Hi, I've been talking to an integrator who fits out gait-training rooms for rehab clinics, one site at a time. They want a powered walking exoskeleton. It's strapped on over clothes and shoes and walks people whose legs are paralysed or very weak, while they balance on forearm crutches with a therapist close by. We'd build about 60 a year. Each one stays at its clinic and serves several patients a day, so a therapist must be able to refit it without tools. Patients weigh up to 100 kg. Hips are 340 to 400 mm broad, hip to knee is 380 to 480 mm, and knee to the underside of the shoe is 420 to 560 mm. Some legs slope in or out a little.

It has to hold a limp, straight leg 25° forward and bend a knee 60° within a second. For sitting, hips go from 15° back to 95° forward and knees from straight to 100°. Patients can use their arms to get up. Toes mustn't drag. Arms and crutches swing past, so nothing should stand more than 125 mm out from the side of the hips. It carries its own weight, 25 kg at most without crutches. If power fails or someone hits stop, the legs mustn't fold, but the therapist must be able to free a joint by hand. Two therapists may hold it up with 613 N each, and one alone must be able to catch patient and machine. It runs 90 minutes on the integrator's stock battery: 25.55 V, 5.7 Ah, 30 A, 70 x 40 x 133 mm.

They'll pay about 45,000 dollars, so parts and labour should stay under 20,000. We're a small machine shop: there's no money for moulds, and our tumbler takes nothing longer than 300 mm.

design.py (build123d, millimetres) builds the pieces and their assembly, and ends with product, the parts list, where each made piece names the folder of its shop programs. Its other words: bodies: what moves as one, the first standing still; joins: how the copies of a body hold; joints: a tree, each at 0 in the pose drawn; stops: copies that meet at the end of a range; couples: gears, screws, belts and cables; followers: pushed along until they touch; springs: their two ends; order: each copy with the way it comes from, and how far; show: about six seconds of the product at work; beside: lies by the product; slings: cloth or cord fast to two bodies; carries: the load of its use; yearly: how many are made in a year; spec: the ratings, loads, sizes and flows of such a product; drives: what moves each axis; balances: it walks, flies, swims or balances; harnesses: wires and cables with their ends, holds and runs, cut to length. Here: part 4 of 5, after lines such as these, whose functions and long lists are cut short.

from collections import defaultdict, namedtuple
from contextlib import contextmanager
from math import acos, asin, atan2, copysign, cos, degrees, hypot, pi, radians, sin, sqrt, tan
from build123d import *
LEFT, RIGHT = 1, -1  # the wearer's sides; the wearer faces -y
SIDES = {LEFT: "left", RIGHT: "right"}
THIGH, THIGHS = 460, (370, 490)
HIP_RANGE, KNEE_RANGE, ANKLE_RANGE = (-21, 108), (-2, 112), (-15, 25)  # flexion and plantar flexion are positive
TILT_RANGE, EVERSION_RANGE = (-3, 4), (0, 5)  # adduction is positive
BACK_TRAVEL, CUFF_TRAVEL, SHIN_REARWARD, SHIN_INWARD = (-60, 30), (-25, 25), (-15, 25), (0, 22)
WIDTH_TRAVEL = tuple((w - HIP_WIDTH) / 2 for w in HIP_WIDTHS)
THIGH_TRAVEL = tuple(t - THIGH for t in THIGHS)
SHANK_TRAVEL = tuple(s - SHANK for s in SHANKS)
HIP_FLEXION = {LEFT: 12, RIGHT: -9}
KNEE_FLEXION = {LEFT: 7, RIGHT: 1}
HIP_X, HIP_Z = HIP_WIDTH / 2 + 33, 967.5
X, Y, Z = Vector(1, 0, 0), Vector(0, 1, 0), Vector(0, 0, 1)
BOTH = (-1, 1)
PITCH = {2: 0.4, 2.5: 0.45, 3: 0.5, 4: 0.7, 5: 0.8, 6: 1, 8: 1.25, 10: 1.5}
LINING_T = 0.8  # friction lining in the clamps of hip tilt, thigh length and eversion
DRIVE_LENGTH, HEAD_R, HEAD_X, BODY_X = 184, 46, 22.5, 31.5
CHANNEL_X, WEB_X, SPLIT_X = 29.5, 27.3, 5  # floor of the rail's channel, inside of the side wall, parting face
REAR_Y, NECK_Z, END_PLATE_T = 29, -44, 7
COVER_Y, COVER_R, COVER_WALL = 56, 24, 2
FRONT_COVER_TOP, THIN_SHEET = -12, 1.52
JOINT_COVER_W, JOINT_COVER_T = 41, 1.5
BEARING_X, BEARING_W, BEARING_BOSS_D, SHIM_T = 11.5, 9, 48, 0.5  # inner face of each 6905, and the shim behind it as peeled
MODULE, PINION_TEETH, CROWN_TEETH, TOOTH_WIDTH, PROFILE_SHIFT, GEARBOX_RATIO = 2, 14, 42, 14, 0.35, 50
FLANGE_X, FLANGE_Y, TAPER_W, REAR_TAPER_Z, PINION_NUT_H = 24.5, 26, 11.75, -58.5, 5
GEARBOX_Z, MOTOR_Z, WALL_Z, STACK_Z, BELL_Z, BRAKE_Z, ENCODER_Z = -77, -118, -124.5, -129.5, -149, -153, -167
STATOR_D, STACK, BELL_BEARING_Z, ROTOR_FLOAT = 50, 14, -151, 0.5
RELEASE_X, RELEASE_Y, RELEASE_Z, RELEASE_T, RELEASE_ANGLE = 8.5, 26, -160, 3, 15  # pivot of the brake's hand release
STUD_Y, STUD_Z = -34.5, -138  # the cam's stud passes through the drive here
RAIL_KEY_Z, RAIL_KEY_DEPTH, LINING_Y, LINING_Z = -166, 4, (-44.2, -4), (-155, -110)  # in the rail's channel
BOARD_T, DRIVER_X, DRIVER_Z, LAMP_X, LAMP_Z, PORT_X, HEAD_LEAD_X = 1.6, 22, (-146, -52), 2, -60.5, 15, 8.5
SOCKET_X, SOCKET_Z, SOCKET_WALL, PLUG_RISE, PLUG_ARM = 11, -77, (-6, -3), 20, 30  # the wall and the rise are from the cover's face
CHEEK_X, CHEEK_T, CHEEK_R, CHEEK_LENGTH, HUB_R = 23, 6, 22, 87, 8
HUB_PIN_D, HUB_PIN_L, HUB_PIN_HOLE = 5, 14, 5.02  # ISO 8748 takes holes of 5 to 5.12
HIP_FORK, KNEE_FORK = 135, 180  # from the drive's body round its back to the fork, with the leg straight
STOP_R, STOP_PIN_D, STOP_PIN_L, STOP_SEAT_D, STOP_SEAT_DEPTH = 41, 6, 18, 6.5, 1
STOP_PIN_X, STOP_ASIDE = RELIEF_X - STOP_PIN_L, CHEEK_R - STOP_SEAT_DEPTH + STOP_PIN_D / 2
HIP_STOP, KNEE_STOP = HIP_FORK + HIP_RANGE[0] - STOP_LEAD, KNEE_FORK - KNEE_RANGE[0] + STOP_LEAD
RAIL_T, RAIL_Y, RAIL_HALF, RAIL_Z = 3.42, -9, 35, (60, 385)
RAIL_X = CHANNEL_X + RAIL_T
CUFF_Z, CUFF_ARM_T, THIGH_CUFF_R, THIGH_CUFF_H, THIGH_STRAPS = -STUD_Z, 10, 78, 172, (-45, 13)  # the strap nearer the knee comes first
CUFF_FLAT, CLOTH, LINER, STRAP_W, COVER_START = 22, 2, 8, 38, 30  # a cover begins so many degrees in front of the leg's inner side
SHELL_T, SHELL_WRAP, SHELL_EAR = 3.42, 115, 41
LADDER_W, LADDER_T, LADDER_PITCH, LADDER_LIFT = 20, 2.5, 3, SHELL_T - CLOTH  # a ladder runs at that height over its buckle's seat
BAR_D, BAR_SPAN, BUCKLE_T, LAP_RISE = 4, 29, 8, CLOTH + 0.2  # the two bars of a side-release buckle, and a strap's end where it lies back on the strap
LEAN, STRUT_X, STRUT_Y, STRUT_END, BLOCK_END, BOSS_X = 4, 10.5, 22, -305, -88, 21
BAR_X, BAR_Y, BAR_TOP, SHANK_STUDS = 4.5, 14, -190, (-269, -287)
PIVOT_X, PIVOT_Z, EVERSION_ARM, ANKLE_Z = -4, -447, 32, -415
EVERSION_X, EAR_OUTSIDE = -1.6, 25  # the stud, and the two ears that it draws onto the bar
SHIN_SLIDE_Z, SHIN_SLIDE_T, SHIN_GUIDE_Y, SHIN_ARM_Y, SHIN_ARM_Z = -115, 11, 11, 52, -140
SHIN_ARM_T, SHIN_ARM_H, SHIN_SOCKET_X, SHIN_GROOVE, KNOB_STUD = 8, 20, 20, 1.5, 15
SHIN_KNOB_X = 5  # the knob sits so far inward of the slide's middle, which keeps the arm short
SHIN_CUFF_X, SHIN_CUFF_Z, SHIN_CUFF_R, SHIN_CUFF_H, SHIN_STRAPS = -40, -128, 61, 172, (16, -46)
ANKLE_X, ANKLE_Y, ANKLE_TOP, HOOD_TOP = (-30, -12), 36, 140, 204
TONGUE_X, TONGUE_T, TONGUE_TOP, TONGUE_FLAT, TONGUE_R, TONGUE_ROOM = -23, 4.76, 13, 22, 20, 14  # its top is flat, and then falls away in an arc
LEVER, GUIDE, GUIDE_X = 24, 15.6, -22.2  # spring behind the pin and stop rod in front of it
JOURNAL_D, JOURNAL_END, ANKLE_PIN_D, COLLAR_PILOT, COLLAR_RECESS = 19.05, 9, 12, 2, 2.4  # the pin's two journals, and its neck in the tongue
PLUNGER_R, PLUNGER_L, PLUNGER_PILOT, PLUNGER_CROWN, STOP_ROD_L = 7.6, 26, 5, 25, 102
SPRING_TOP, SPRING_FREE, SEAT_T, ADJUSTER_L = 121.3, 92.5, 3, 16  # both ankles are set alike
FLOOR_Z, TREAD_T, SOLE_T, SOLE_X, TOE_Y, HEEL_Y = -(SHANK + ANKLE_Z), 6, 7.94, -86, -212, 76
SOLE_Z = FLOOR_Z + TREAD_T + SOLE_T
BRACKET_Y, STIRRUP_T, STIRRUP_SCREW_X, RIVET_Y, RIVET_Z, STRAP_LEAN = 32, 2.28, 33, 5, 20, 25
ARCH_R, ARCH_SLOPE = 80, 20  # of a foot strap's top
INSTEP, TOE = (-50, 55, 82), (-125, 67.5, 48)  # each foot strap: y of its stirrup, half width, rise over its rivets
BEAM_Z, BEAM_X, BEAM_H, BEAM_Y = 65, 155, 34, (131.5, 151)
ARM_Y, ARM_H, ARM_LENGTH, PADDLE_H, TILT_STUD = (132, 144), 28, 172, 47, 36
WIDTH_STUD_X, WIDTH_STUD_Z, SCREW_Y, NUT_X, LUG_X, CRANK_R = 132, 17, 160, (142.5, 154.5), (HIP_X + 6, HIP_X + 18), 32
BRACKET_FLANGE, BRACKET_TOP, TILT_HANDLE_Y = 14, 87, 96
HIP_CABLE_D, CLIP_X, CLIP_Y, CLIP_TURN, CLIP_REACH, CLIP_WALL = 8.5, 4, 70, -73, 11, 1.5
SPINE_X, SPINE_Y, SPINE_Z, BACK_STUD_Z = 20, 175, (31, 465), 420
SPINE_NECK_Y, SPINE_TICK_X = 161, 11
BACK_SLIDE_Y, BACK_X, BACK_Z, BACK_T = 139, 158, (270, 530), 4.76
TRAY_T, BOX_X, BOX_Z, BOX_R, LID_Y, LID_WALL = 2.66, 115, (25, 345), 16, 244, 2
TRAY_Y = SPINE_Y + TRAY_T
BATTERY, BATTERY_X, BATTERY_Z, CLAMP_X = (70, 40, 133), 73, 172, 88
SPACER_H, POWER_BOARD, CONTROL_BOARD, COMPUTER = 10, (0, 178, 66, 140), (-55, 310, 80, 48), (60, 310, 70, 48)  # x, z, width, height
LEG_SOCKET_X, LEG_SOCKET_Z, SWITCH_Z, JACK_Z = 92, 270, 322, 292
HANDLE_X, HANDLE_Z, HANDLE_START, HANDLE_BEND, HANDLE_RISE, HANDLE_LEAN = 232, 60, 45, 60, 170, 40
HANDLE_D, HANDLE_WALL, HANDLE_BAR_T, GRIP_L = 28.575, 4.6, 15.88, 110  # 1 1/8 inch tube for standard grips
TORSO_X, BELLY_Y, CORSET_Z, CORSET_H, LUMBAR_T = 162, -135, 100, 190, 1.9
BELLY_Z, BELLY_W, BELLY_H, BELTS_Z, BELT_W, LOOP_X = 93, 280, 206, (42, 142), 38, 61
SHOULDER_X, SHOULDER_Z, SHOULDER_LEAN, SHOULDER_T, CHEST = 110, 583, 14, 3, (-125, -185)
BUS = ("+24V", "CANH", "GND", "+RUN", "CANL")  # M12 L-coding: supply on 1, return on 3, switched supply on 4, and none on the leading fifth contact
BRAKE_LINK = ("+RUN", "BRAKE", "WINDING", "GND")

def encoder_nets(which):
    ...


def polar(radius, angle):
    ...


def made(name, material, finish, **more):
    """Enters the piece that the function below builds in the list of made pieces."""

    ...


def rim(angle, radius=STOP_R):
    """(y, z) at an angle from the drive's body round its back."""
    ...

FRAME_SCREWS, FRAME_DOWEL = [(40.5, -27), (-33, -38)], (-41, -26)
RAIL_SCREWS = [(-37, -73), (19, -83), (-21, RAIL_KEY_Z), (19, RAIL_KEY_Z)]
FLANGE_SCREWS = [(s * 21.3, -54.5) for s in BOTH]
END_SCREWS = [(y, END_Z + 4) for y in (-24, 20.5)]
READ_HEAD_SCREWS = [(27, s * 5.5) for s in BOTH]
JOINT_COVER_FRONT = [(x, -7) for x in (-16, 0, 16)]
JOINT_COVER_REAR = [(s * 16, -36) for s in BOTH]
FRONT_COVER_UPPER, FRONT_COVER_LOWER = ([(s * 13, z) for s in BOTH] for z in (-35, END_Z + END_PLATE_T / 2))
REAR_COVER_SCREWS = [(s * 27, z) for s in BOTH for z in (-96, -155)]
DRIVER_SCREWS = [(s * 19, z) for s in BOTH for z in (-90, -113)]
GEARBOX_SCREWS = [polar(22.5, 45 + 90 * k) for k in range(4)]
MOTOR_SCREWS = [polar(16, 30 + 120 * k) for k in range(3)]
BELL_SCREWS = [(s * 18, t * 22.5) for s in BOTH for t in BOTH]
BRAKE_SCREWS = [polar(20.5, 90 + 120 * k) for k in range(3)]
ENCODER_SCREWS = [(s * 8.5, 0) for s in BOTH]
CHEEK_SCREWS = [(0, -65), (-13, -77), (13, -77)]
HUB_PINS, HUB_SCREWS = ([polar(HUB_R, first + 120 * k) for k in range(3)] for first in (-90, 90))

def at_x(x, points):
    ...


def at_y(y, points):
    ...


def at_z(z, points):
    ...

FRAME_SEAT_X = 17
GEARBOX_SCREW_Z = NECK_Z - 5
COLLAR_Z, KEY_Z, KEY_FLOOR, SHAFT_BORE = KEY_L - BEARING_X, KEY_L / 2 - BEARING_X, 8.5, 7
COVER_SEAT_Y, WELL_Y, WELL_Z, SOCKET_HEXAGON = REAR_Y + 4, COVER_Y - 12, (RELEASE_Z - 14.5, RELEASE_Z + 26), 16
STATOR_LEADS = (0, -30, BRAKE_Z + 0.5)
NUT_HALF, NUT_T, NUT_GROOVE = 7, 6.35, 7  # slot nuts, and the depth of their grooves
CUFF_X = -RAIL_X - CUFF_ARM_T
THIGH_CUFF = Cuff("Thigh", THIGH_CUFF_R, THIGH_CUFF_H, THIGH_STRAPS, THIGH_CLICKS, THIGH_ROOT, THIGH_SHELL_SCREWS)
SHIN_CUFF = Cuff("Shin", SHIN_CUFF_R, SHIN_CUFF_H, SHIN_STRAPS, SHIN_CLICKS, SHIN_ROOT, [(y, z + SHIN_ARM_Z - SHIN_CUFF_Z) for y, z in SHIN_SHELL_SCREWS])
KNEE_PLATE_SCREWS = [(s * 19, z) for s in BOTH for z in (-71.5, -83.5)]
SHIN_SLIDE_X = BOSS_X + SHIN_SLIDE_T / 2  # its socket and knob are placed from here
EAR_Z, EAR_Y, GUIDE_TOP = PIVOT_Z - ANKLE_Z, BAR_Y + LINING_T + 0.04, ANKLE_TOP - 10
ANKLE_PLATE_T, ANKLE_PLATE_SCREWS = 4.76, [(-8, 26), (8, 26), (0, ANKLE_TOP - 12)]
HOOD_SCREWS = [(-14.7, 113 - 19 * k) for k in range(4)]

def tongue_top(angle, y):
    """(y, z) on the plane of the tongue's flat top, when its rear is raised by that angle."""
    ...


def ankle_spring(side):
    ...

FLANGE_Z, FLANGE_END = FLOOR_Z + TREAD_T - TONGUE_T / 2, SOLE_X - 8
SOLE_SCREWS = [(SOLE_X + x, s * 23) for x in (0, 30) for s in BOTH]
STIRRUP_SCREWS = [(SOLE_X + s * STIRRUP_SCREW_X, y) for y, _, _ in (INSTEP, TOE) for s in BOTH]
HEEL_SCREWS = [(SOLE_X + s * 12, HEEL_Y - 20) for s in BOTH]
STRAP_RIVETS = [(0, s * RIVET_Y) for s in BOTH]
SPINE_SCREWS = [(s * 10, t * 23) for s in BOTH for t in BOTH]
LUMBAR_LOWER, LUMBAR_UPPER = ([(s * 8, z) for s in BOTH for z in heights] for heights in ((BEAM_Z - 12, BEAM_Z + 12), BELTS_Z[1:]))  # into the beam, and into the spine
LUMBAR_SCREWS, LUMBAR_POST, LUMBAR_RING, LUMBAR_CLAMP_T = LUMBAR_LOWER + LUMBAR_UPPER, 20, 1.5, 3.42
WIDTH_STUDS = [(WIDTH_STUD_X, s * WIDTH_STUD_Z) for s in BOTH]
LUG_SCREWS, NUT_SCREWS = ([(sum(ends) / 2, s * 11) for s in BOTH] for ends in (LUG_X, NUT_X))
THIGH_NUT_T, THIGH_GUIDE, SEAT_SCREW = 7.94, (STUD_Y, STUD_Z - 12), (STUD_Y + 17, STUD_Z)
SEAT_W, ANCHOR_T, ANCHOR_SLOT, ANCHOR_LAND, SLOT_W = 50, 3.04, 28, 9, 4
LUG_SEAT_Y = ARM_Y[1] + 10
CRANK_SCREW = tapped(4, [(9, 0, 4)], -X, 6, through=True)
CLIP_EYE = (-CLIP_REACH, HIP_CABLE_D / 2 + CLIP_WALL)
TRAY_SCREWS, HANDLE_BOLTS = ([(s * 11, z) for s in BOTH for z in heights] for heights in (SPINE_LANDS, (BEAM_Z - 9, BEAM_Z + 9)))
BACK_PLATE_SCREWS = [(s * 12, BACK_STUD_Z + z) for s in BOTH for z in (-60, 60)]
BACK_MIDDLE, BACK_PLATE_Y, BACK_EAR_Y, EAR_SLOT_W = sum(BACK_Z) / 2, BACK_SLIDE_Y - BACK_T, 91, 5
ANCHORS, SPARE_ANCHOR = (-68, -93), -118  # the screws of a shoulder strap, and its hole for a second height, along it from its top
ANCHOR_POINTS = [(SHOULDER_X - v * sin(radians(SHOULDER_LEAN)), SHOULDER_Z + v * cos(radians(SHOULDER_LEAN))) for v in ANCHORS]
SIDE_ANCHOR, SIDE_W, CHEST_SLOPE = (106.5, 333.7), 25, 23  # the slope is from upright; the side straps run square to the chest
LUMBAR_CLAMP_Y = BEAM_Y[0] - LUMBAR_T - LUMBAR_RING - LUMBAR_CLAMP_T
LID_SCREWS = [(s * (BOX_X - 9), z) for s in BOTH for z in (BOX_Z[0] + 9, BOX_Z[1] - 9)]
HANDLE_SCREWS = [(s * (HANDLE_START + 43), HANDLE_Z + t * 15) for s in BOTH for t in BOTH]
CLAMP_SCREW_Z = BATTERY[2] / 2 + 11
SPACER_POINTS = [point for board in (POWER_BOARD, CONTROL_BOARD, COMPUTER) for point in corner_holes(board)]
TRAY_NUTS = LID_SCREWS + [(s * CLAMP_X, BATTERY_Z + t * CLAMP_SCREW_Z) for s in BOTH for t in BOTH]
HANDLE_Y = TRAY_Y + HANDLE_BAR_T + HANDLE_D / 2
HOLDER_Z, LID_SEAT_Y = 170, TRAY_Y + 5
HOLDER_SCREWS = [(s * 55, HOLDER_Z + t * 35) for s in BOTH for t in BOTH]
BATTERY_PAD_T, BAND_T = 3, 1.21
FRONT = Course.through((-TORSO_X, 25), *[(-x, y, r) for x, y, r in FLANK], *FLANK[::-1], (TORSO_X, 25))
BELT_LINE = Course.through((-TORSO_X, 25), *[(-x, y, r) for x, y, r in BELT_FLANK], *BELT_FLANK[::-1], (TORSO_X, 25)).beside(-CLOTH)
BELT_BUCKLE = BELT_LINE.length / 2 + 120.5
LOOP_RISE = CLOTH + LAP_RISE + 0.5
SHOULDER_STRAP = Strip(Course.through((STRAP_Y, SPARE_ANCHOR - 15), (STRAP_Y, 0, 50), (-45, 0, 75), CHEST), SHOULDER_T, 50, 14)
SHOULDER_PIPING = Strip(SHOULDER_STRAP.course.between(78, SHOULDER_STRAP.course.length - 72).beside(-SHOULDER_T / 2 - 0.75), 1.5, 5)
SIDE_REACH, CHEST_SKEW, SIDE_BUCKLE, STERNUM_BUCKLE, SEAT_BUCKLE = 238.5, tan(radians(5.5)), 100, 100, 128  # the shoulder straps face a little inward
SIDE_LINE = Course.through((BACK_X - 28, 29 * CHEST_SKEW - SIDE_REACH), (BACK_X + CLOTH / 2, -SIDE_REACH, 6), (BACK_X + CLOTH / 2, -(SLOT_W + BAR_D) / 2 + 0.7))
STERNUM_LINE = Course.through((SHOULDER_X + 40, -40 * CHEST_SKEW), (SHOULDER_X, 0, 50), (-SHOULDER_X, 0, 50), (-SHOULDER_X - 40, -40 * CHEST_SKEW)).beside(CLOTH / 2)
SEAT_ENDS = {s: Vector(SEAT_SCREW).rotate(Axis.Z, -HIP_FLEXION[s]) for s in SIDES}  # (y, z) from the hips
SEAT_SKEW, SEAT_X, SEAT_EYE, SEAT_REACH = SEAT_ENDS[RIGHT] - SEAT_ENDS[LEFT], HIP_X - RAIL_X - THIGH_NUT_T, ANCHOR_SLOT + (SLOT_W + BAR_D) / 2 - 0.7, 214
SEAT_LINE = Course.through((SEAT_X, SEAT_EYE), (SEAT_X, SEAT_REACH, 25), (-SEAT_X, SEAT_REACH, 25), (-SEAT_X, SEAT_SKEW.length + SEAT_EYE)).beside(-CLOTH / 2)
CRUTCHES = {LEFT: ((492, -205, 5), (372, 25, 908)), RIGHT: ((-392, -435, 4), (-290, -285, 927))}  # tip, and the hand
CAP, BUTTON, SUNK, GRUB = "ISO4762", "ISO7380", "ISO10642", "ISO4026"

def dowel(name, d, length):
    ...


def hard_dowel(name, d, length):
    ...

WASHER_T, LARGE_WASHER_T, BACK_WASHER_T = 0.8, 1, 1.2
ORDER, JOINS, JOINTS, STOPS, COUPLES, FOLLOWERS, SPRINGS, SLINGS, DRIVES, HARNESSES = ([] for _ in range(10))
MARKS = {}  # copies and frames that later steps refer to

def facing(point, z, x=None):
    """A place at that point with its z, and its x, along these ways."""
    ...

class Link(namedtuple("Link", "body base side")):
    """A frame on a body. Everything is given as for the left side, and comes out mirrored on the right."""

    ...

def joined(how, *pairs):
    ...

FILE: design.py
def build_motor_unit(name, drive, pinion, rotor):
    """Gearbox, motor, brake, encoder, flange and pinion."""
    _, output, sun = drive.step([drive.copy("Gearbox case"), pinion.copy("Gearbox output"), rotor.copy("Gearbox sun")], Z, 10)
    housing = drive.put("Motor housing", -Z)
    drive.screws(CAP, 3, 8, at_z(WALL_Z + 3.5, MOTOR_SCREWS), -Z)
    stator = drive.put("Stator", -Z, glue=housing)
    with drive.group(f"{name} rotor", -Z, 60):
        shaft = rotor.put("Rotor shaft", Z)
        magnets = rotor.put("Rotor", -Z, glue=shaft)
        front = drive.bearing("Rotor", Pos(0, 0, WALL_Z), rotor.body, Z, 30)
        rear = drive.bearing("Rotor", Pos(0, 0, BELL_BEARING_Z), rotor.body, -Z, 30)
    drive.put("Wave washer", -Z, place=Pos(0, 0, BELL_BEARING_Z - ROTOR_FLOAT))
    drive.put("End bell", -Z)
    joined("press", (front[0], shaft), (rear[0], shaft))
    drive.screws(CAP, 3, 10, at_z(BRAKE_Z, BELL_SCREWS), -Z)
    release = drive.moved(body=f"{name} brake release")
    brake, brake_disc, _ = drive.step([drive.copy("Brake"), rotor.copy("Brake disc"), release.copy("Brake lever")], -Z, 30)
    drive.joint(release.body, "hinge", release, (RELEASE_X, RELEASE_Y, RELEASE_Z), -X, (0, RELEASE_ANGLE), holds_by="hand")
    joined("glue", (brake_disc, shaft))  # its hub is bonded on the flat, and the disc floats on that hub
    drive.screws(CAP, 2.5, 12, at_z(ENCODER_Z + 7, BRAKE_SCREWS), -Z)
    rotor.put("Encoder magnet", -Z, glue=shaft)
    encoder = drive.put("Motor encoder", -Z)
    drive.screws(CAP, 2, 10, at_z(ENCODER_Z - 6, ENCODER_SCREWS), -Z)
    with drive.group(f"{name} pinion cartridge", Z, 20):
        drive.put("Gearbox flange", Z)
        drive.put("Pinion shim", Z, 20, Pos(0, 0, NECK_Z - TAPER_W - SHIM_T))
        with drive.group(f"{name} pinion shaft", Z, 50):
            gear = pinion.put("Bevel pinion", Z)
            joined("press", (drive.bearing("Pinion", Pos(0, 0, NECK_Z - TAPER_W), pinion.body, -Z, 50)[0], gear))
        drive.bearing("Pinion", facing((0, 0, REAR_TAPER_Z), -Z), pinion.body, -Z, 35)
        pinion.put("Pinion tab washer", -Z, 25)
        pinion.put("Pinion nut", -Z, 25)
    drive.screws(CAP, 4, 35, at_z(GEARBOX_SCREW_Z, GEARBOX_SCREWS), Z)
    drive.joint(rotor.body, "hinge", rotor, (0, 0, WALL_Z + 2.5), Z)
    COUPLES.append({"follows": rotor.body, "drive": pinion.body, "ratio": GEARBOX_RATIO, "between": [sun, output], "unit": True})
    # 0.5 N m rated and 0.88 peak x 150 x 0.72 efficiency; 3200 rpm / 150
    DRIVES.append({"joint": name, "by": [stator, magnets], "rated": 54, "peak": 95, "speed": 128, "brake": True})
    MARKS[name].update(stator=stator, brake=brake, encoder=encoder)
    return gear


def line_frame(drive, frame, s):
    """Shim and heat pad inside a half of the frame, and the lining outside, which it gives."""
    drive.put("Bearing shim", X * -s, place=facing(X * s * (BEARING_X + BEARING_W), X * s))
    drive.put("Heat pad", X * -s, place=Rot(0, 0, 90 - 90 * s), glue=frame)
    return drive.put("Rail lining", X * s, 5, Pos(X * s * (CHANNEL_X - LINING_T / 2)), glue=frame)


def build_drive(name, drive, fork, fork_angle, stop, sense):
    """One drive; its output shaft belongs to the fork's body. sense: how the fork's angle changes with flexion."""
    ratio = CROWN_TEETH / PINION_TEETH
    pinion, rotor = drive.moved(Rot(0, 0, -ratio * fork_angle), f"{name} pinion"), drive.moved(body=f"{name} rotor")
    output = fork.moved(facing((0, 0, 0), X, Y))
    MARKS[name] = dict(drive=drive)
    drive.joint(pinion.body, "hinge", pinion, (0, 0, NECK_Z - TAPER_W / 2), Z)
    deep = drive.put("Deep frame", X)
    linings = {-1: line_frame(drive, deep, -1)}
    drive.put(dowel("Frame dowel", 4, 16), X, 30, facing((SPLIT_X - 8, *FRAME_DOWEL), X), press=deep)
    with drive.group(f"{name} output", X, 70):
        shaft = output.put("Output shaft", Z)
        output.put("Key", Y, press=shaft)
        crown = output.put("Crown gear", -Z, glue=shaft)  # keyed; retaining compound takes up the play
        output.put("Encoder ring", Z, glue=shaft)
        bearings = [drive.bearing("Output", facing(X * s * BEARING_X, X * s), fork.body, X * s, 20) for s in BOTH]
    COUPLES.append(couple := {"follows": pinion.body, "drive": name, "ratio": -ratio * sense})
    with drive.group(f"{name} motor", X, 70):
        couple["between"] = [build_motor_unit(name, drive, pinion, rotor), crown]
    drive.screws(SUNK, 4, 12, at_x(-CHANNEL_X, FLANGE_SCREWS), -X)
    with drive.group(f"{name} lid", X, 40):
        shallow = drive.put("Shallow frame", X)
        linings[1] = line_frame(drive, shallow, 1)
        drive.put(hard_dowel("Stop pin", STOP_PIN_D, STOP_PIN_L), X, 20, facing((STOP_PIN_X, *rim(stop)), X), press=shallow)
        head = drive.put("Read head", -X)
        drive.screws(CAP, 2.5, 12, at_x(FRAME_SEAT_X, READ_HEAD_SCREWS), X)
    joined("press", *[(inner, shaft) for inner, _ in bearings])
    drive.screws(CAP, 4, 20, at_x(FRAME_SEAT_X, FRAME_SCREWS), X)
    drive.screws(SUNK, 4, 12, at_x(CHANNEL_X, FLANGE_SCREWS), X)
    with drive.group(f"{name} driver", Y, 30):
        board = drive.put("Driver board", Y, place=facing((0, REAR_Y, 0), Y, X))
        socket = drive.put("Bus socket", Y, place=facing((SOCKET_X, COVER_Y, SOCKET_Z), Y, X), solder=board)
    board_screws = drive.screws(CAP, 2.5, 8, at_y(REAR_Y + BOARD_T, DRIVER_SCREWS), Y)
    MARKS[name]["end_plate"] = drive.put("End plate", -Z)
    for s in BOTH:
        drive.screws(SUNK, 3, 12, at_x(s * CHANNEL_X, END_SCREWS), X * s)
    drive.put("Front cover", -Y)
    drive.screws(BUTTON, 3, 6, at_y(-HEAD_R - THIN_SHEET, FRONT_COVER_UPPER + FRONT_COVER_LOWER), -Y)
    drive.put("Joint cover", Z, 90, facing((0, 0, 0), X, Y))
    drive.screws(BUTTON, 3, 5, at_y(-HEAD_R - JOINT_COVER_T, JOINT_COVER_FRONT), -Y, bright=True)
    drive.screws(BUTTON, 3, 6, at_y(HEAD_R + JOINT_COVER_T, JOINT_COVER_REAR), Y)
    MARKS[name].update(head=head, board=board, socket=socket, shaft=shaft, fork=fork, wired_after=board_screws[0], frames={-1: deep, 1: shallow}, linings=linings)


def close_drive(name):
    drive = MARKS[name]["drive"]
    cover = drive.put("Rear cover", Y)
    drive.screws(CAP, 3, 10, at_y(COVER_SEAT_Y, REAR_COVER_SCREWS), Y)
    drive.put("Panel nut", Y, 15, facing((SOCKET_X, COVER_Y + SOCKET_WALL[1], SOCKET_Z), Y, Z))
    drive.put("Light pipe", Y, 25, facing((LAMP_X, COVER_Y, LAMP_Z), Y), glue=cover)


def fork_side(name, s):
    return MARKS[name]["fork"].moved(Rot(0, 0, 90 - 90 * s))


def fit_cheek(name, s):
    """It is screwed to the shaft's end, and then the pins are driven through both."""
    fork = fork_side(name, s)
    cheek = fork.put("Fork cheek", X)
    fork.screws(SUNK, 4, 12, at_x(CHEEK_X + CHEEK_T, HUB_SCREWS), X)
    for point in at_x(CHEEK_X + CHEEK_T, HUB_PINS):
        fork.put("Hub pin", X, HUB_PIN_L + 1, facing(point, -X), press=[cheek, MARKS[name]["shaft"]])


def close_fork(name, side):
    """The block is laid against the outer cheek, and the inner cheek on both, so that nothing has to slide into a gap."""
    fork_side(name, side).screws(SUNK, 6, 16, at_x(CHEEK_X + CHEEK_T, CHEEK_SCREWS), X)
    fit_cheek(name, -side)
    fork_side(name, -side).screws(SUNK, 6, 16, at_x(CHEEK_X + CHEEK_T, CHEEK_SCREWS), X)


def build_pelvic_side(side):
    """Sliding arm, width screw and tilting hip bracket. Gives the bracket's frame, on the hip axis."""
    hand = SIDES[side]
    pelvis = Link("pelvis", Pos(0, 0, HIP_Z + BEAM_Z), side)
    slide, spindle = pelvis.moved(body=f"{hand} pelvic arm"), pelvis.moved(facing((0, SCREW_Y, 0), X, -Z), f"{hand} width screw")
    arm = slide.put("Pelvic arm", -Y, 50, Pos(0, sum(ARM_Y) * (side == RIGHT), 0))
    nut = pelvis.put("Width nut", Y, symmetry=Z)
    pelvis.screws(CAP, 4, 12, at_y(BEAM_Y[1] + 5, NUT_SCREWS), Y)
    width_screw = spindle.put("Width screw", Z, 160)
    slide.put("Screw lug", X, symmetry=Z)
    slide.screws(CAP, 4, 20, at_y(LUG_SEAT_Y, LUG_SCREWS), Y)
    crank = spindle.moved(Pos(0, 0, LUG_X[1] + 0.1))
    crank.put("Width crank", Z)
    crank.screws(GRUB, 4, 5, [CRANK_SCREW[0].at - X * 0.02], X)
    cams = pelvis.cams(6, 25, Y, *[((x, BEAM_Y[1], z), Z * z) for x, z in WIDTH_STUDS])
    plate = pelvis.put("Clamp plate", -Y, symmetry=Z)
    pelvis.joint(f"{hand} width", "slide", slide, (WIDTH_STUD_X, ARM_Y[1], 0), X, WIDTH_TRAVEL, [(arm, cams[0])] * 2, holds_by=[plate, arm])
    slide.joint(spindle.body, "hinge", spindle, (sum(LUG_X) / 2, SCREW_Y, 0), X, [360 * travel / PITCH[10] for travel in WIDTH_TRAVEL])
    COUPLES.append({"follows": f"{hand} width", "drive": spindle.body, "ratio": PITCH[10] / 360, "between": [nut, width_screw]})

    tilt = Link(f"{hand} hip bracket", Pos(side * HIP_X, 0, HIP_Z), side)
    with tilt.group(tilt.body, -Y, 30):
        bracket = tilt.put("Hip bracket", Y, symmetry=X)
        tilt.put(dowel("Tilt pin", 12, 30), Y, place=facing((0, ARM_Y[1] - 30, BEAM_Z), Y), press=bracket)
        lining = tilt.put("Tilt lining", Y, place=Pos(0, 0, BEAM_Z), symmetry=X, glue=bracket)
        clip = tilt.moved(Pos(CLIP_X, CLIP_Y, BRACKET_TOP) * Rot(0, 0, CLIP_TURN))
        MARKS[f"{hand} clip"] = {"by": clip.put("Cable clip", Z, symmetry=X), "at": clip.point(0, *CLIP_EYE), "along": clip.way(X)}
        clip.screws(BUTTON, 4, 10, [(0, 0, 2 * CLIP_WALL)], Z)
        tilt.put("Tilt handle", Z, place=Pos(0, TILT_HANDLE_Y, BRACKET_TOP))
    cams = tilt.cams(8, 25, Y, *[((0, ARM_Y[1], BEAM_Z + s * TILT_STUD), Vector(-2, 0, 3 * s)) for s in BOTH])
    slide.joint(f"{hand} hip tilt", "hinge", tilt, (HIP_X, sum(ARM_Y) / 2, 0), Y * side, TILT_RANGE, [(cams[0], arm)] * 2, holds_by=[lining, arm])
    return tilt


def fit_cuff(link, cuff):
    """Shell, straps, cover and ladders are riveted together aside, and screwed to the arm before the liner goes in. Gives the shell."""
    hand, kind, line = SIDES[link.side], cuff.kind, cuff.line
    with link.group(f"{hand} {kind.lower()} cuff", -X, 10):
        shell = link.put(f"{hand.capitalize()} {kind.lower()} shell", X, symmetry=Z)
        straps = []
        for z, clicks in zip(cuff.straps, cuff.clicks):
            straps.append(link.put(f"{kind} strap", None, place=Pos(0, 0, z), symmetry=Z))
            front = link.moved(Pos(-cuff.radius, -CUFF_FLAT / 2, z) * Rot(0, 0, -degrees(clicks * LADDER_PITCH / (cuff.radius + SHELL_T + LADDER_T / 2))))
            tab = front.put(f"{kind} tab", None, symmetry=Z, sew=straps[-1])
            front.put(f"{kind} buckle", -Y, symmetry=Z, sew=tab)
            link.put("Ladder keeper", -X, 10, facing((-2 * cuff.radius, -CUFF_FLAT / 2, z), Y, Z), Z, sew=straps[-1])
            link.put(f"{kind} ladder", None, place=Pos(0, 0, z), symmetry=Z)
        cover = link.put(f"{kind} cover", None, symmetry=Z, sew=straps)  # sewn along the shell only, so that flap and straps fold back
        for piece, rivets, face in (("Ear rivet", cuff.ear_rivets, SHELL_T + LADDER_T), ("Tip rivet", cuff.tip_rivets, SHELL_T)):
            for run, z in rivets:
                point, inward = line.across(run, 0, z)
                link.put("Cuff washer", inward, 10, facing(point + inward * 2 * CLOTH, inward))
                link.put(piece, -inward, 15, facing(point - inward * face, -inward))
    link.screws(BUTTON, 4, 10, at_x(0, cuff.screws), -X)
    link.put(f"{kind} liner", None, symmetry=Z, glue=cover)  # exchangeable, on hook-and-loop tape
    return shell


def build_thigh(tilt):
    """Hip drive, rails, knee drive and cuff. Gives the frame at the knee."""
    side, hand = tilt.side, SIDES[tilt.side]
    hip, knee = f"{hand} hip", f"{hand} knee"
    upper = tilt.moved(Rot(-HIP_FLEXION[side], 0, 0), f"{hand} upper thigh")
    lower = upper.moved(Pos(0, 0, -THIGH), f"{hand} lower thigh")
    tilt.joint(hip, "hinge", upper, (0, 0, 0), X * -side, [end - HIP_FLEXION[side] for end in HIP_RANGE])
    drive, fork = Link(upper.body, upper.base, LEFT), Link(tilt.body, tilt.base * Rot(HIP_FORK, 0, 0), LEFT)
    with fork.group(f"{hip} drive", X * side, 60):
        build_drive(hip, drive, fork, HIP_FORK + HIP_FLEXION[side], HIP_STOP, 1)
        fit_cheek(hip, side)
    close_fork(hip, side)

    drive, angle = Link(lower.body, lower.base * Rot(0, 180, 0), LEFT), KNEE_FORK - KNEE_FLEXION[side]
    fork, rails = drive.moved(Rot(angle, 0, 0), f"{hand} shank"), []
    with upper.group(f"{knee} drive", -Z, 130):
        build_drive(knee, drive, fork, angle, KNEE_STOP, -1)
        fit_cheek(knee, -side)  # this drive is turned over
        plain = Link(lower.body, lower.base, LEFT)
        for s in (-side, side):
            rails.append(plain.put("Thigh rail", X * s, place=Pos(X * min(s * CHANNEL_X, s * RAIL_X))))
            plain.screws(BUTTON, 5, 10, [(s * RAIL_X, y, -z) for y, z in RAIL_SCREWS], X * s)
        guide = lower.put(dowel("Cuff guide", 6, 10), -X, place=facing((-CHANNEL_X, RAIL_Y, CUFF_Z), -X), press=rails[0])
    marks = MARKS[hip]  # a key in each rail's slot passes the thigh's bending to the rail's broad web
    keys = {s: marks["drive"].put("Key", X * s, 10, Pos(s * (CHANNEL_X - RAIL_KEY_DEPTH - KEY_FLOOR), STUD_Y, RAIL_KEY_Z - KEY_Z) * Rot(0, 0, -90 * s), press=marks["frames"][s]) for s in BOTH}
    cam = upper.cams(8, 74, X, ((RAIL_X, STUD_Y, STUD_Z), Z))[0]
    with upper.group(f"{hand} thigh nut", -X, 30):
        nut = upper.put("Thigh nut", -X, place=Pos(-RAIL_X - THIGH_NUT_T * (side == RIGHT), 0, 0), symmetry=X)
        upper.put(dowel("Thigh guide", 8, 10), -X, place=facing((-CHANNEL_X - 0.5, *THIGH_GUIDE), -X), press=nut)
    upper.joint(f"{hand} thigh length", "slide", lower, (0, RAIL_Y, STUD_Z), -Z, THIGH_TRAVEL, [(rails[1], keys[side]), (rails[1], cam)], holds_by=[marks["linings"][side], rails[1]])

    slide = lower.moved(Pos(0, 0, CUFF_Z), f"{hand} thigh cuff")
    cam = lower.cams(6, 75, X, ((RAIL_X, STUD_Y, CUFF_Z), Z if side == LEFT else Y))[0]
    arm = slide.put("Cuff arm", -X, symmetry=Z)
    nut = lower.put("Cuff nut", -X, place=Pos(CUFF_X + NUT_GROOVE, 0, CUFF_Z), symmetry=Z)
    lower.joint(slide.body, "slide", slide, (-RAIL_X, RAIL_Y, CUFF_Z), Y, CUFF_TRAVEL, [(arm, guide), (arm, cam)], holds_by=[nut, arm])
    MARKS[hand] = dict(upper=upper, wired_after=nut, cuffs=[(slide.moved(Pos(CUFF_X - SHELL_T, 0, 0)), THIGH_CUFF)])
    for name in (hip, knee):  # once the cord is in
        close_drive(name)
    return lower


def shoulder_centre(angle):
    """The centre of the arc on one side of the tongue, when this side is raised by that angle."""
    return Vector(TONGUE_FLAT, TONGUE_TOP - TONGUE_R).rotate(Axis.Z, angle)


def tongue_height(angle):
    """Where the plunger's crown then stands, on the flat or on the arc."""
    centre, reach = shoulder_centre(angle), TONGUE_R + PLUNGER_CROWN
    if LEVER - centre.X < -reach * sin(radians(angle)):
        return tongue_top(angle, LEVER)[1] + PLUNGER_CROWN / cos(radians(angle)) - PLUNGER_CROWN
    return centre.Y + sqrt(reach ** 2 - (LEVER - centre.X) ** 2) - PLUNGER_CROWN


def spring_length(side):
    """Of that ankle's spring, with the sole level."""
    return round(SPRING_TOP - PLUNGER_L - tongue_height(HIP_FLEXION[side] - KNEE_FLEXION[side]), 2)


@made("Right ankle spring", "spring steel", "steel")
def make_right_ankle_spring():
    return ankle_spring(RIGHT)


def build_foot(foot):
    """Bracket, sole and straps."""
    on_edge = Rot(90, 0, 0)
    bracket = foot.put("Foot bracket", Z, place=on_edge, symmetry=Z)
    tongue, pivot = foot.moved(Rot(0, LEAN, 0)), facing((TONGUE_X, 0, 0), X)
    tongue.put("Ankle pin", -X, 15, pivot)
    tongue.put("Ankle collar", X, 15, pivot)
    tongue.screws(SUNK, 6, 16, [(TONGUE_X + JOURNAL_END, 0, 0)], X)
    sole = foot.put("Sole plate", Z, 20, Pos(SOLE_X, 0, SOLE_Z - SOLE_T / 2), Z)
    foot.screws(SUNK, 5, 12, at_z(FLANGE_Z - TONGUE_T / 2, SOLE_SCREWS), -Z)
    straps = {"Instep": INSTEP, "Toe": TOE}
    stirrups = {kind: foot.put(f"{kind} stirrup", Z, place=Pos(SOLE_X, y, SOLE_Z) * on_edge, symmetry=X) for kind, (y, _, _) in straps.items()}
    foot.put("Heel stop", Z, place=facing((SOLE_X, HEEL_Y, SOLE_Z), X, Y), symmetry=Z)
    foot.screws(BUTTON, 4, 8, at_z(SOLE_Z + STIRRUP_T, STIRRUP_SCREWS + HEEL_SCREWS), Z)
    tread = foot.put("Tread", -Z, 20, Pos(0, 0, FLOOR_Z + TREAD_T / 2), Z, glue=sole)
    for kind, (y, half, rise) in straps.items():
        over = foot.moved(Pos(SOLE_X, y, SOLE_Z + RIVET_Z) * Rot(90 + STRAP_LEAN, 0, 0))
        strap = over.put(f"{kind} strap", None, symmetry=Z)
        over.put("Foot buckle", Y, place=Pos(0, rise - ARCH_R, 0) * Rot(0, 0, 180), symmetry=Z, sew=strap)
        toothed = over.put(f"{kind} ladder", None, symmetry=Z)
        for y, z in STRAP_RIVETS:
            over.put("Foot washer", X, 10, facing((half + CLOTH, y, z), X))
            over.put("Foot rivet", X, 10, facing((half + CLOTH + WASHER_T, y, z), X), stake=[stirrups[kind], strap])
            over.put("Ladder rivet", -X, 10, facing((-half - LADDER_T, y, z), -X), stake=[stirrups[kind], toothed])
    MARKS[SIDES[foot.side]].update(sole=sole, tread=tread, foot=foot)
    return bracket

def build_ankle(bar_link, bar):
    side, hand = bar_link.side, SIDES[bar_link.side]
    angle = HIP_FLEXION[side] - KNEE_FLEXION[side]  # the sole lies level
    ankle = bar_link.moved(Pos(0, 0, ANKLE_Z), f"{hand} ankle unit")
    foot = ankle.moved(Rot(angle, 0, 0) * Rot(0, -LEAN, 0), f"{hand} foot")
    push = ankle.moved(Pos(GUIDE_X, LEVER, tongue_height(angle)), f"{hand} plunger")
    spring_z = tongue_height(angle) + PLUNGER_L
    rod_z = shoulder_centre(-ANKLE_RANGE[0]).Y + TONGUE_R
    linings = [bar_link.put("Eversion lining", Y * s, 10, Pos(Y * s * (BAR_Y + LINING_T / 2)), glue=bar) for s in BOTH]
    for s in BOTH:
        bar_link.put("Pivot washer", Y * s, 10, facing((PIVOT_X, s * BAR_Y, PIVOT_Z), Y * s), glue=bar)
    with ankle.group(ankle.body, -X, 30):
        housing = ankle.put("Ankle housing", X)
        ankle.put("Ankle bush", -X, place=facing((ANKLE_X[0] + TONGUE_ROOM, 0, 0), X), press=housing)
        with ankle.group(f"{hand} spring pack", -X, 30):
            plunger = push.put("Plunger", Z)
            spring = ankle.put("Ankle spring" if side == LEFT else "Right ankle spring", Z, place=Pos(GUIDE_X, LEVER, spring_z))
            ankle.put("Spring seat", Z, place=Pos(GUIDE_X, LEVER, SPRING_TOP))
        rod = ankle.put("Stop rod", -X, place=Pos(GUIDE_X, -LEVER, rod_z))
        # Sets the spring's preload. Its head meets the housing before the spring can be overloaded; a nylon patch locks it
        ankle.screws(BUTTON, 6, ADJUSTER_L, [(GUIDE_X, LEVER, SPRING_TOP + SEAT_T + ADJUSTER_L)], Z)
        ankle.screws(GRUB, 6, 40, [(GUIDE_X, -LEVER, rod_z + STOP_ROD_L + 32)], Z)  # bonded in the rod; sets the dorsal limit; a nylon patch locks it
        with ankle.group(foot.body, -X, 30):
            bracket = build_foot(foot)
        with ankle.group(f"{hand} ankle plate", -X, 10):
            plate = ankle.put("Ankle plate", -X)
            ankle.put("Ankle bush", X, place=facing((ANKLE_X[0], 0, 0), -X), press=plate)
        ankle.screws(SUNK, 5, 16, at_x(ANKLE_X[0] - ANKLE_PLATE_T, ANKLE_PLATE_SCREWS), -X)
        ankle.put(f"{hand.capitalize()} ankle hood", Z, 100, symmetry=X)
        ankle.screws(BUTTON, 2.5, 6, at_y(-ANKLE_Y - 2, HOOD_SCREWS), -Y, bright=True)
        ankle.screws(BUTTON, 2.5, 6, at_y(ANKLE_Y + 2, HOOD_SCREWS[:1]), Y, bright=True)
    ankle.put(dowel("Eversion pin", 8, 2 * EAR_OUTSIDE), -Y, 55, facing((PIVOT_X, -EAR_OUTSIDE, EAR_Z), Y), press=housing)
    cam = ankle.cams(6, 2 * EAR_OUTSIDE, Y, ((EVERSION_X, EAR_OUTSIDE, EAR_Z + EVERSION_ARM), Z))[0]
    bar_link.joint(f"{hand} eversion", "hinge", ankle, (PIVOT_X, 0, PIVOT_Z), Y * -side, EVERSION_RANGE, [(cam, bar)] * 2, holds_by=[housing, linings[0]])
    ankle.joint(f"{hand} ankle", "hinge", foot, (TONGUE_X, 0, 0), X * side, [end - angle for end in ANKLE_RANGE], [(bracket, rod), (bracket, housing)], holds_by="load")
    ankle.joint(push.body, "slide", push, (GUIDE_X, LEVER, PLUNGER_L + PLUNGER_PILOT), Z, [tongue_height(end) - tongue_height(angle) + s * 0.2 for s, end in zip(BOTH, ANKLE_RANGE)])
    FOLLOWERS.append({"joint": push.body, "between": [plunger, bracket], "toward": -1})
    SPRINGS.append({"copy": spring, "from": [push.body, ankle.point(GUIDE_X, LEVER, spring_z)], "to": [ankle.body, ankle.point(GUIDE_X, LEVER, SPRING_TOP)]})


def build_shank(lower):
    side, hand = lower.side, SIDES[lower.side]
    block = lower.moved(Rot(KNEE_FLEXION[side], 0, 0), f"{hand} shank")
    shank = block.moved(Rot(0, LEAN, 0))
    lower.joint(f"{hand} knee", "hinge", shank, (0, 0, 0), X * side, [end - KNEE_FLEXION[side] for end in KNEE_RANGE])
    bar_link, rearward = shank.moved(body=f"{hand} shank bar"), shank.moved(Pos(SHIN_SLIDE_X, 0, 0), f"{hand} shin slide")
    inward = shank.moved(Pos(0, 0, SHIN_ARM_Z), f"{hand} shin cuff")
    with block.group(shank.body, -X, 70):
        strut = shank.put("Shank strut", X)
        bar = bar_link.put("Shank bar", -X)
        cams = shank.cams(6, 20, X, *[((STRUT_X, 0, z), Y) for z in SHANK_STUDS])
        nut = shank.put("Shank nut", -X, place=Pos(NUT_GROOVE - STRUT_X, 0, 0))
        shank.joint(f"{hand} shank length", "slide", bar_link, (0, 0, SHANK_STUDS[0]), -Z, SHANK_TRAVEL, [(bar, cam) for cam in cams[::-1]], holds_by=[nut, bar])
        build_ankle(bar_link, bar)
        guide = shank.put(dowel("Shin guide", 6, 20), X, place=facing((BOSS_X - 12, SHIN_GUIDE_Y, SHIN_SLIDE_Z), X), press=strut)
        slide = rearward.put("Shin slide", X, symmetry=X)
        cam = shank.cams(6, 25, X, ((BOSS_X + SHIN_SLIDE_T, 0, SHIN_SLIDE_Z), -Z))[0]
        shank.joint(f"{hand} shin rearward", "slide", rearward, (BOSS_X, 0, SHIN_SLIDE_Z), Y, SHIN_REARWARD, [(slide, guide), (slide, cam)], holds_by=[cam, slide])
        arm = inward.put("Shin arm", -X, 80, symmetry=Z)
        knob = rearward.put("Shin knob", Y, place=facing((-SHIN_KNOB_X, SHIN_ARM_Y + SHIN_ARM_T - SHIN_GROOVE + KNOB_STUD, SHIN_ARM_Z), Y))
        rearward.joint(f"{hand} shin inward", "slide", inward, (0, SHIN_ARM_Y, SHIN_ARM_Z), -X, SHIN_INWARD, [(arm, knob)] * 2, holds_by=[knob, arm])
    close_fork(f"{hand} knee", -side)
    block.put("Knee plate", -Y, symmetry=X)
    block.screws(BUTTON, 3, 6, at_y(-STRUT_Y - THIN_SHEET, KNEE_PLATE_SCREWS), -Y, bright=True)
    MARKS[hand]["cuffs"].append((inward.moved(Pos(SHIN_CUFF_X - SHELL_T, 0, SHIN_CUFF_Z - SHIN_ARM_Z)), SHIN_CUFF))


def on_tray(board):
    """The place of a board on its spacers; its y points down."""
    return facing((board[0], SPINE_Y + SPACER_H, board[1]), Y, X)


def build_box(pelvis):
    """Tray, handles and sockets."""
    tray = pelvis.put("Tray", Y)
    box = MARKS["box"] = dict(tray=tray)
    for point in at_y(SPINE_Y, TRAY_NUTS):
        pelvis.put("Clinch nut", -Y, place=facing(point, -Y), press=tray)
    for point in at_y(SPINE_Y, SPACER_POINTS):
        pelvis.put("Board spacer", -Y, place=facing(point, Y), press=tray)
    with pelvis.group("handles", Y, 30):
        box["bar"] = pelvis.put("Handle bar", Y)
        handles = [Link(pelvis.body, pelvis.base, side).moved(Pos(0, HANDLE_Y, HANDLE_Z) * Rot(-HANDLE_LEAN, 0, 0)) for side in SIDES]
        for handle, tube in zip(handles, [handle.put("Handle tube", Y, weld=box["bar"]) for handle in handles]):
            end = handle.moved(Pos(HANDLE_X, 0, HANDLE_RISE))
            box["grip", handle.side] = end.put("Grip", Z, 120, glue=tube)
            box["button", handle.side] = end.put("Stop button" if handle.side == RIGHT else "Step button", Z), handle
    pelvis.screws(BUTTON, 5, 10, at_y(SPINE_Y, HANDLE_SCREWS), -Y)
    for side in SIDES:
        half = Link(pelvis.body, pelvis.base, side)
        box["socket", side] = half.put("Leg socket", Y, place=facing((LEG_SOCKET_X, TRAY_Y, LEG_SOCKET_Z), -Y))
        half.put("Socket nut", -Y, place=facing((LEG_SOCKET_X, SPINE_Y, LEG_SOCKET_Z), -Y))


def fill_box(pelvis):
    """Boards, batteries and lid."""
    box = MARKS["box"]
    pelvis.screws(BUTTON, 5, 10, at_y(TRAY_Y, TRAY_SCREWS), Y)
    pelvis.screws(BUTTON, 5, 30, at_y(TRAY_Y + HANDLE_BAR_T, HANDLE_BOLTS), Y)
    for piece, board in (("Power board", POWER_BOARD), ("Control board", CONTROL_BOARD), ("Computer", COMPUTER)):
        box[piece] = pelvis.put(piece, Y, place=on_tray(board))
    pelvis.screws(BUTTON, 3, 6, at_y(SPINE_Y + SPACER_H + BOARD_T, SPACER_POINTS), Y)
    for side in SIDES:
        half = Link(pelvis.body, pelvis.base, side)
        box["battery", side] = half.put("Battery pack", Y, 60, Pos(BATTERY_X, TRAY_Y + BATTERY[1] / 2, BATTERY_Z), X, glue=box["tray"])  # on hook-and-loop tape
        upright_clamp = Pos(CLAMP_X, TRAY_Y, BATTERY_Z) * Rot(0, 90, 0)
        with half.group(f"{SIDES[side]} battery clamp", Y, 50):
            clamp = half.put("Battery clamp", Y, place=upright_clamp, symmetry=Z)
            half.put("Battery pad", -Y, 50, upright_clamp, Z, glue=clamp)
        box["wired after"] = half.screws(BUTTON, 4, 6, [(CLAMP_X, TRAY_Y + BAND_T, BATTERY_Z + s * CLAMP_SCREW_Z) for s in BOTH], Y)[0]
    with pelvis.group("lid", Y, 80):
        lid = pelvis.put("Lid", Y)
        box["switch"] = pelvis.put("Main switch", Y, place=facing((0, LID_Y, SWITCH_Z), Y, X), snap=lid)
        box["jack"] = pelvis.put("Charge socket", Y, place=facing((0, LID_Y, JACK_Z), Y))
        pelvis.put("Jack nut", -Y, place=facing((0, LID_Y - LID_WALL, JACK_Z), -Y))
        for point in at_y(LID_Y, HOLDER_SCREWS):
            pelvis.put("Insert", Y, place=facing(point, Y), press=lid)  # pressed in hot
        pelvis.put("Tablet holder", Y)
        pelvis.screws(BUTTON, 4, 8, at_y(LID_Y + 2.5, HOLDER_SCREWS), Y)
    pelvis.screws(BUTTON, 4, 10, at_y(LID_SEAT_Y, LID_SCREWS), Y)


def build_back(pelvis, spine):
    """The back support with its pad and shoulder harness."""
    back = pelvis.moved(body="back support")
    with back.group(back.body, -Y, 30):
        slide = back.put("Back slide", Y)
        plate = MARKS["back plate"] = back.put("Back plate", -Y, place=Pos(0, 0, BACK_MIDDLE))
        for point in at_y(BACK_PLATE_Y, BACK_PLATE_SCREWS):
            back.put("Back washer", -Y, 10, facing(point, -Y))
        back.screws(BUTTON, 5, 16, at_y(BACK_PLATE_Y - BACK_WASHER_T, BACK_PLATE_SCREWS), -Y)
        for point in [(s * x, BACK_PLATE_Y, z) for s in BOTH for x, z in ANCHOR_POINTS]:
            back.put("Clinch nut", -Y, place=facing(point, -Y), press=plate)
        foam = back.put("Back pad", -Y, glue=plate)
        back.put("Back cover", -Y, glue=foam)
        straps = []
        for side in SIDES:
            half = Link(back.body, back.base, side)
            shoulder = half.moved(Pos(SHOULDER_X, 0, SHOULDER_Z) * Rot(0, -SHOULDER_LEAN, 0) * facing((0, 0, 0), X, Y))
            straps.append(shoulder.put("Shoulder strap", None, symmetry=Z))
            shoulder.put("Shoulder pad", None, symmetry=Z, glue=straps[-1])
            for s in BOTH:
                shoulder.put("Shoulder piping", None, place=Pos(0, 0, s * (SHOULDER_STRAP.width - SHOULDER_PIPING.width) / 2), symmetry=Z, sew=straps[-1])
            shoulder.put("Shoulder clamp", X, 10, Pos(BACK_SLIDE_Y + SHOULDER_T, 0, 0), Z)
            for v in ANCHORS:
                shoulder.put("Shoulder knob", X, 22, facing((BACK_SLIDE_Y + SHOULDER_T + STIRRUP_T, v, 0), X))
            flank = half.moved(Pos(0, *SIDE_ANCHOR) * Rot(-CHEST_SLOPE, 0, 0))
            _, socket = flank.buckle("Sternum buckle", SIDE_LINE, SIDE_BUCKLE, -1)
            flank.put("Side tab", None, symmetry=Z, sew=[straps[-1], socket])
            flank.put("Side strap", None, symmetry=Z, tie=plate)  # a sewn loop through the ear's slot
        _, y, z = shoulder.point(SHOULDER_STRAP.course.at(SHOULDER_STRAP.course.length - 57, -SHOULDER_T / 2)[0] - Z * 33)
        chest = back.moved(Pos(0, y, z - HIP_Z) * Rot(-CHEST_SLOPE, 0, 0))
        _, socket = chest.buckle("Sternum buckle", STERNUM_LINE, STERNUM_BUCKLE, 1)
        chest.put("Sternum tab", None, sew=[straps[0], socket])
        sternum = chest.put("Sternum strap", None, sew=straps[1])
        chest.put("Sternum tail", -Y, place=Pos(12, -CLOTH - LAP_RISE, 6) * Rot(0, 26, 0), sew=sternum)  # a pull on the strap's free end
    cam = back.cams(6, 20, Y, ((0, SPINE_NECK_Y, BACK_STUD_Z), Z))[0]
    pelvis.joint("back height", "slide", back, (0, BEAM_Y[1], BACK_STUD_Z), Z, BACK_TRAVEL, [(cam, spine)] * 2, holds_by=[slide, spine])


def build_corset(pelvis):
    for point in at_y(BEAM_Y[0], LUMBAR_UPPER):
        pelvis.put("Lumbar spacer", -Y, 10, facing(point, Y))
    plate = pelvis.put("Lumbar plate", -Y)
    corset = pelvis.put("Corset", None, place=Pos(0, 0, CORSET_Z), glue=plate)
    for point in at_y(BEAM_Y[0] - LUMBAR_T, LUMBAR_SCREWS):
        pelvis.put("Lumbar ring", -Y, 10, facing(point, -Y))
    MARKS["lumbar clamp"] = pelvis.put("Lumbar clamp", -Y)
    pelvis.screws(SUNK, 4, 16, at_y(LUMBAR_CLAMP_Y, LUMBAR_LOWER), -Y)
    pelvis.screws(SUNK, 4, 35, at_y(LUMBAR_CLAMP_Y, LUMBAR_UPPER), -Y)
    pelvis.put("Corset liner", None, place=Pos(0, 0, CORSET_Z), glue=corset)  # exchangeable, on hook-and-loop tape
    halves, belts = [Link(pelvis.body, pelvis.base, side) for side in SIDES], []
    for z in BELTS_Z:
        sockets = []
        for half in halves:
            level = half.moved(Pos(0, 0, z))
            sockets.append(level.buckle("Waist buckle", BELT_LINE, BELT_BUCKLE, -1)[1])
            level.put("Flank strap", None, symmetry=Z, sew=corset)
        belts.append(pelvis.put("Waist strap", None, place=Pos(0, 0, z), sew=sockets))
    cover = pelvis.put("Belly cover", Y, place=Pos(0, 0, BELLY_Z), sew=belts)
    pelvis.put("Belly pad", Y, place=Pos(0, 0, BELLY_Z), glue=cover)
    pelvis.put("Belly band", -Y, place=Pos(0, 0, sum(BELTS_Z) / 2), sew=cover)
    for half in halves:
        for z in BELTS_Z[::-1]:
            loop = half.put("Strap loop", -Y, place=Pos(LOOP_X, BELLY_Y - CLOTH / 2, z) * Rot(0, 90, 0), symmetry=Z, sew=cover)
        point, heading = FRONT.at(FRONT.length / 2 + 128, -CLOTH / 2)
        half.moved(Pos(point) * Rot(0, 0, heading)).put("Waist tail", -Y, 5, Pos(0, 0, BELTS_Z[0] - 29) * Rot(0, 13, 0), X, sew=cover)  # pulls the pad into place
        half.put("Hanging strap", -Y, place=Pos(LOOP_X + 4, BELLY_Y - CLOTH / 2 - LOOP_RISE - 0.5, BELTS_Z[0] + 20) * Rot(0, -4, 0), symmetry=X, sew=loop)


def hang_seat_strap():
    """Each of its two lengths is looped through an anchor and sewn to itself."""
    place = Pos(0, SEAT_ENDS[LEFT].X, HIP_Z + SEAT_ENDS[LEFT].Y) * Rot(degrees(atan2(SEAT_SKEW.Y, SEAT_SKEW.X)), 0, 0)
    anchors = MARKS["seat"] = {}
    for side, hand in SIDES.items():
        end = Link(MARKS[hand]["upper"].body, place, side).moved(Pos(SEAT_X, SEAT_SKEW.length * (side == RIGHT), 0))
        anchors[side] = end.put("Seat anchor", -X, 10, symmetry=Z), end
        end.screws(BUTTON, 6, 10, [(-ANCHOR_T, 0, 0)], -X)
    under = Link(anchors[LEFT][1].body, place, LEFT)
    _, socket = under.buckle("Seat buckle", SEAT_LINE, SEAT_BUCKLE, -1)
    under.put("Seat tab", None)
    SLINGS.append([under.moved(body=anchors[RIGHT][1].body).put("Seat strap", None, tie=anchors[RIGHT][0]), *(end.body for _, end in anchors.values())])


def stand_crutches():
    names = []
    for side, (tip, hand) in CRUTCHES.items():
        up = (Vector(hand) - Vector(tip)).normalized()
        crutch = Link("pelvis", facing(tip, up, Y.cross(up)) * Rot(0, 0, 12 * side), LEFT)
        names += crutch.step([crutch.copy(f"Crutch {part}") for part in ("tube", "collar", "tip", "handle", "reflector")], Z, 10)
    return names


PELVIS = Link("pelvis", Pos(0, 0, HIP_Z), LEFT)


def build_robot():
    PELVIS.put("Pelvic beam", Z, place=Pos(0, 0, BEAM_Z))
    brackets = [build_pelvic_side(side) for side in SIDES]
    spine = PELVIS.put("Spine", Y)
    PELVIS.screws(CAP, 6, 25, [(x, SPINE_Y - 12, BEAM_Z + z) for x, z in SPINE_SCREWS], Y)
    with PELVIS.group("tray", Y, 40):
        build_box(PELVIS)
    fill_box(PELVIS)
    for bracket in brackets:
        build_shank(build_thigh(bracket))
    plug_legs()
    build_back(PELVIS, spine)
    build_corset(PELVIS)
    hang_seat_strap()
    for hand in SIDES.values():
        MARKS[hand]["shells"] = [fit_cuff(*cuff) for cuff in MARKS[hand]["cuffs"]]


def plug_legs():
    """The angled plugs of the hip cables, each turned toward its cable's way. A knee's socket serves only on the test bench."""
    for side, hand in SIDES.items():
        hip, knee = MARKS[f"{hand} hip"], MARKS[f"{hand} knee"]
        seats = {
            "back": (PELVIS, MARKS["box"]["socket", side], facing((side * LEG_SOCKET_X, SPINE_Y - 6, LEG_SOCKET_Z), -Y, (side * 0.7, 0, -1))),
            "hip in": (hip["drive"], hip["socket"], facing((SOCKET_X, COVER_Y, SOCKET_Z), Y, (0.35 if side == LEFT else -0.8, 0, 1))),
        }
        for use, (link, socket, place) in seats.items():
            plug = link.moved(place)
            MARKS[hand][use] = {"on": socket, "drawn": plug.put("Bus plug", Z, 12), "by": "M12 power 5", "at": plug.point(PLUG_ARM, 0, PLUG_RISE), "out": plug.way(X)}
        knee["drive"].put("Socket cap", Y, 12, facing((SOCKET_X, COVER_Y, SOCKET_Z), Y))


build_robot()
CRUTCH_PIECES = stand_crutches()

# ================================================================ wiring
# Supply rails
#   +BAT   25.55 V from both packs side by side, each on AWG12 and behind a 20 A fuse; the charger feeds it with 7 A (0.6 C) through a fuse and an ideal diode
#   +ON    25.55 V, 3 A, from +BAT through a fuse and the main switch; feeds the 5 V converter and the stop button
#   +RUN   25.55 V, 1.7 A, from +ON through the stop button's closed contact; feeds the coils of both leg relays, which the control board arms,
#          precharges the legs through a switch, and goes down each leg on a core of its own to the brakes and the gate supplies. A stop thus shuts the brakes
#          and the bridges without software, even if a relay sticks or a motor generates
#   +24V   25.55 V to each leg from +BAT, through a 30 A relay and a 15 A fuse, which guards the AWG14 leads, the 16 A plugs and the 2.5 mm2 hip cable.
#          Each driver draws 7.5 A at most (192 W), which gives the rated torque at full speed and the peak torque up to 50 degrees a second.
#          The control board reads each leg back on a line of its own: with the precharge off, a leg behind an open relay falls to 0 V.
#          What the motors give back flows into the packs, past an open relay through a diode,
#          and a suppressor on each driver takes it while the brakes close if that way is broken
#   +24V_LINK  from the hip's driver to the knee's, behind a 10 A fuse, which guards the cord's AWG16 and its 10 A plugs
#   +5V    3 A from the power board, for the control board with its tilt sensor, and the computer
#   +12V   for the gates, from +RUN, and +3V3 for logic and encoders, from +24V; 0.6 A each, made on every driver board
# In each drive, on its driver board, which the hip cable (J1) or the thigh cable (J2) reaches with +24V, +RUN and CAN
#   motor          three half bridges, 8 A rated and 14 A peak, J3
#   brake          low-side switch, 0.3 A to lift and pulsed to half of that to hold, J4; without +RUN its springs hold the joint
#   thermistors    of the winding, J4, and of the bridge and case, on the board
#   motor encoder  SPI, J5
#   joint encoder  SPI, J6
# Stop and step buttons, main switch and charger plug into the power board; there is no fan.
DRIVE_AMPS, PHASE_AMPS, RUN_AMPS = 7.5, 8, 0.4
BUS_COLOURS = ("brown", "white", "blue", "black", "grey")
RAINBOW = ("red", "black", "brown", "violet", "blue", "white", "orange", "grey", "yellow", "pink", "turquoise")  # green is kept for protective earth
FREE = {  # length of each run
    "motor leads": 95, "brake leads": 60, "thermistor leads": 95, "motor encoder lead": 45, "joint encoder lead": 45, "hip cable": 265, "clip": 266, "cord end": 125, "coil": 175,
    "pack leads": 85, "socket leads": 150, "button lead": 334, "tape": 80, "charger leads": 205, "switch leads": 175, "control link": 85, "computer link": 125,
}


def lead(link, copy, at, out, row, pitch):
    """The end at which a unit's own wires leave it."""
    return {"on": copy, "by": "lead", "at": link.point(at), "out": link.way(out), "row": link.way(row), "pitch": pitch}


def harness(owner, kind, after, start, end, link, points, cover=None, beyond=(), **more):
    """One run along the points, and through its hold, if it has one, along those beyond."""
    held = [item for hold in more.get("holds", ()) for item in (hold, FREE[hold])]
    via = ["a", FREE[kind], *map(link.point, points), *held, *map(link.point, beyond), "b"]
    HARNESSES.append({"name": f"{owner} {kind}".strip().capitalize(), "after": after, "ends": {"a": start, "b": end}, "runs": [{"via": via, "cover": cover} if cover else via], **more})
    return HARNESSES[-1]


def pin_to_pin(nets, size, amps, colours=RAINBOW):
    return [[net, f"a.{pin}", f"b.{pin}", f"{size} {colour}", amps if pin <= 2 or len(nets) == 3 else 0.02] for pin, (net, colour) in enumerate(zip(nets, colours), 1)]


def wire_drive(name):
    marks = MARKS[name]
    drive, below, plug_y = marks["drive"], ENCODER_Z - 5, REAR_Y + BOARD_T + 2.5

    def to_board(kind, start, reference, points, wires, cover="twisted"):
        return harness(name, kind, marks["wired_after"], start, {"board": marks["board"], "ref": reference}, drive, points, cover, wires=wires)

    to_board("motor leads", lead(drive, marks["stator"], STATOR_LEADS, -Z, X, 2.5), "J3", [(0, -27, below), (0, -12, below - 3.8), (0, 15, below - 3.8), (0, plug_y - 3, below - 1)],
             pin_to_pin("UVW", "AWG18 silicone", PHASE_AMPS, ("red", "yellow", "blue")), None)
    shared = to_board("brake leads", lead(drive, marks["brake"], (17, 0, ENCODER_Z), -Z, X, 1.3), "J4", [(17, 8, below - 2), (16, plug_y - 8, below), (PORT_X, plug_y, below + 10)],
                      pin_to_pin(BRAKE_LINK[:2], "AWG26 PTFE", 0.3) + [[net, f"c.{pin}", f"b.{pin + 2}", "AWG28 PTFE white", 0.001] for pin, net in enumerate(BRAKE_LINK[2:], 1)])
    shared["ends"]["c"] = lead(drive, marks["stator"], (3, -26, STATOR_LEADS[2]), -Z, X, 1)
    shared["runs"].append({"via": ["c", FREE["thermistor leads"], *map(drive.point, [(10, -24, below + 2), (20, -8, below), (19, plug_y - 8, below), (PORT_X, plug_y, below + 10)]), "b"], "cover": "twisted"})
    to_board("motor encoder lead", lead(drive, marks["encoder"], (*polar(12, 135), ENCODER_Z - 3), Y - X, X + Y, 0.8), "J5", [(-PORT_X, plug_y - 9, below + 1), (-PORT_X, plug_y, below + 12)],
             pin_to_pin(encoder_nets("MOTOR"), "AWG28 PTFE", 0.02))
    to_board("joint encoder lead", lead(drive, marks["head"], (HEAD_LEAD_X, 27, -9), -Z, Y, 0.8), "J6", [(HEAD_LEAD_X, *rim(38, 42))],
             pin_to_pin(encoder_nets("JOINT"), "AWG28 PTFE", 0.02))


def bus_amps(drives):
    return {"+24V": drives * DRIVE_AMPS, "GND": drives * DRIVE_AMPS, "+RUN": drives * RUN_AMPS, "CANH": 0.05, "CANL": 0.05}


def bus_cable(drives, section, d):
    """Two power cores of that section, a twisted pair for CAN, and a core for +RUN."""
    amps = bus_amps(drives)
    cores = [[net, str(pin), str(pin), colour + " 0.34 mm2" * (amps[net] < 1), amps[net]] for pin, (net, colour) in enumerate(zip(BUS, BUS_COLOURS), 1)]
    return [{"kind": f"5x{section} PUR robot cable", "d": d, "from": "a", "to": "b", "cores": cores}]


def wire_leg(hand):
    """From the back to a clip on the hip bracket and in a bow outside the hip to its drive; a cord, which follows the thigh's length, on to the knee drive."""
    marks = MARKS[hand]
    half = Link(PELVIS.body, PELVIS.base, marks["upper"].side)
    harness(hand, "hip cable", marks["hip in"]["drawn"], marks["back"], marks["hip in"], half, [(135, 146, 190), (175, 122, 112)], beyond=[(248, 0, 75), (265, -5, 15)],
            holds={"clip": MARKS[f"{hand} clip"]}, cables=bus_cable(2, 2.5, HIP_CABLE_D))
    wire_thigh(hand)
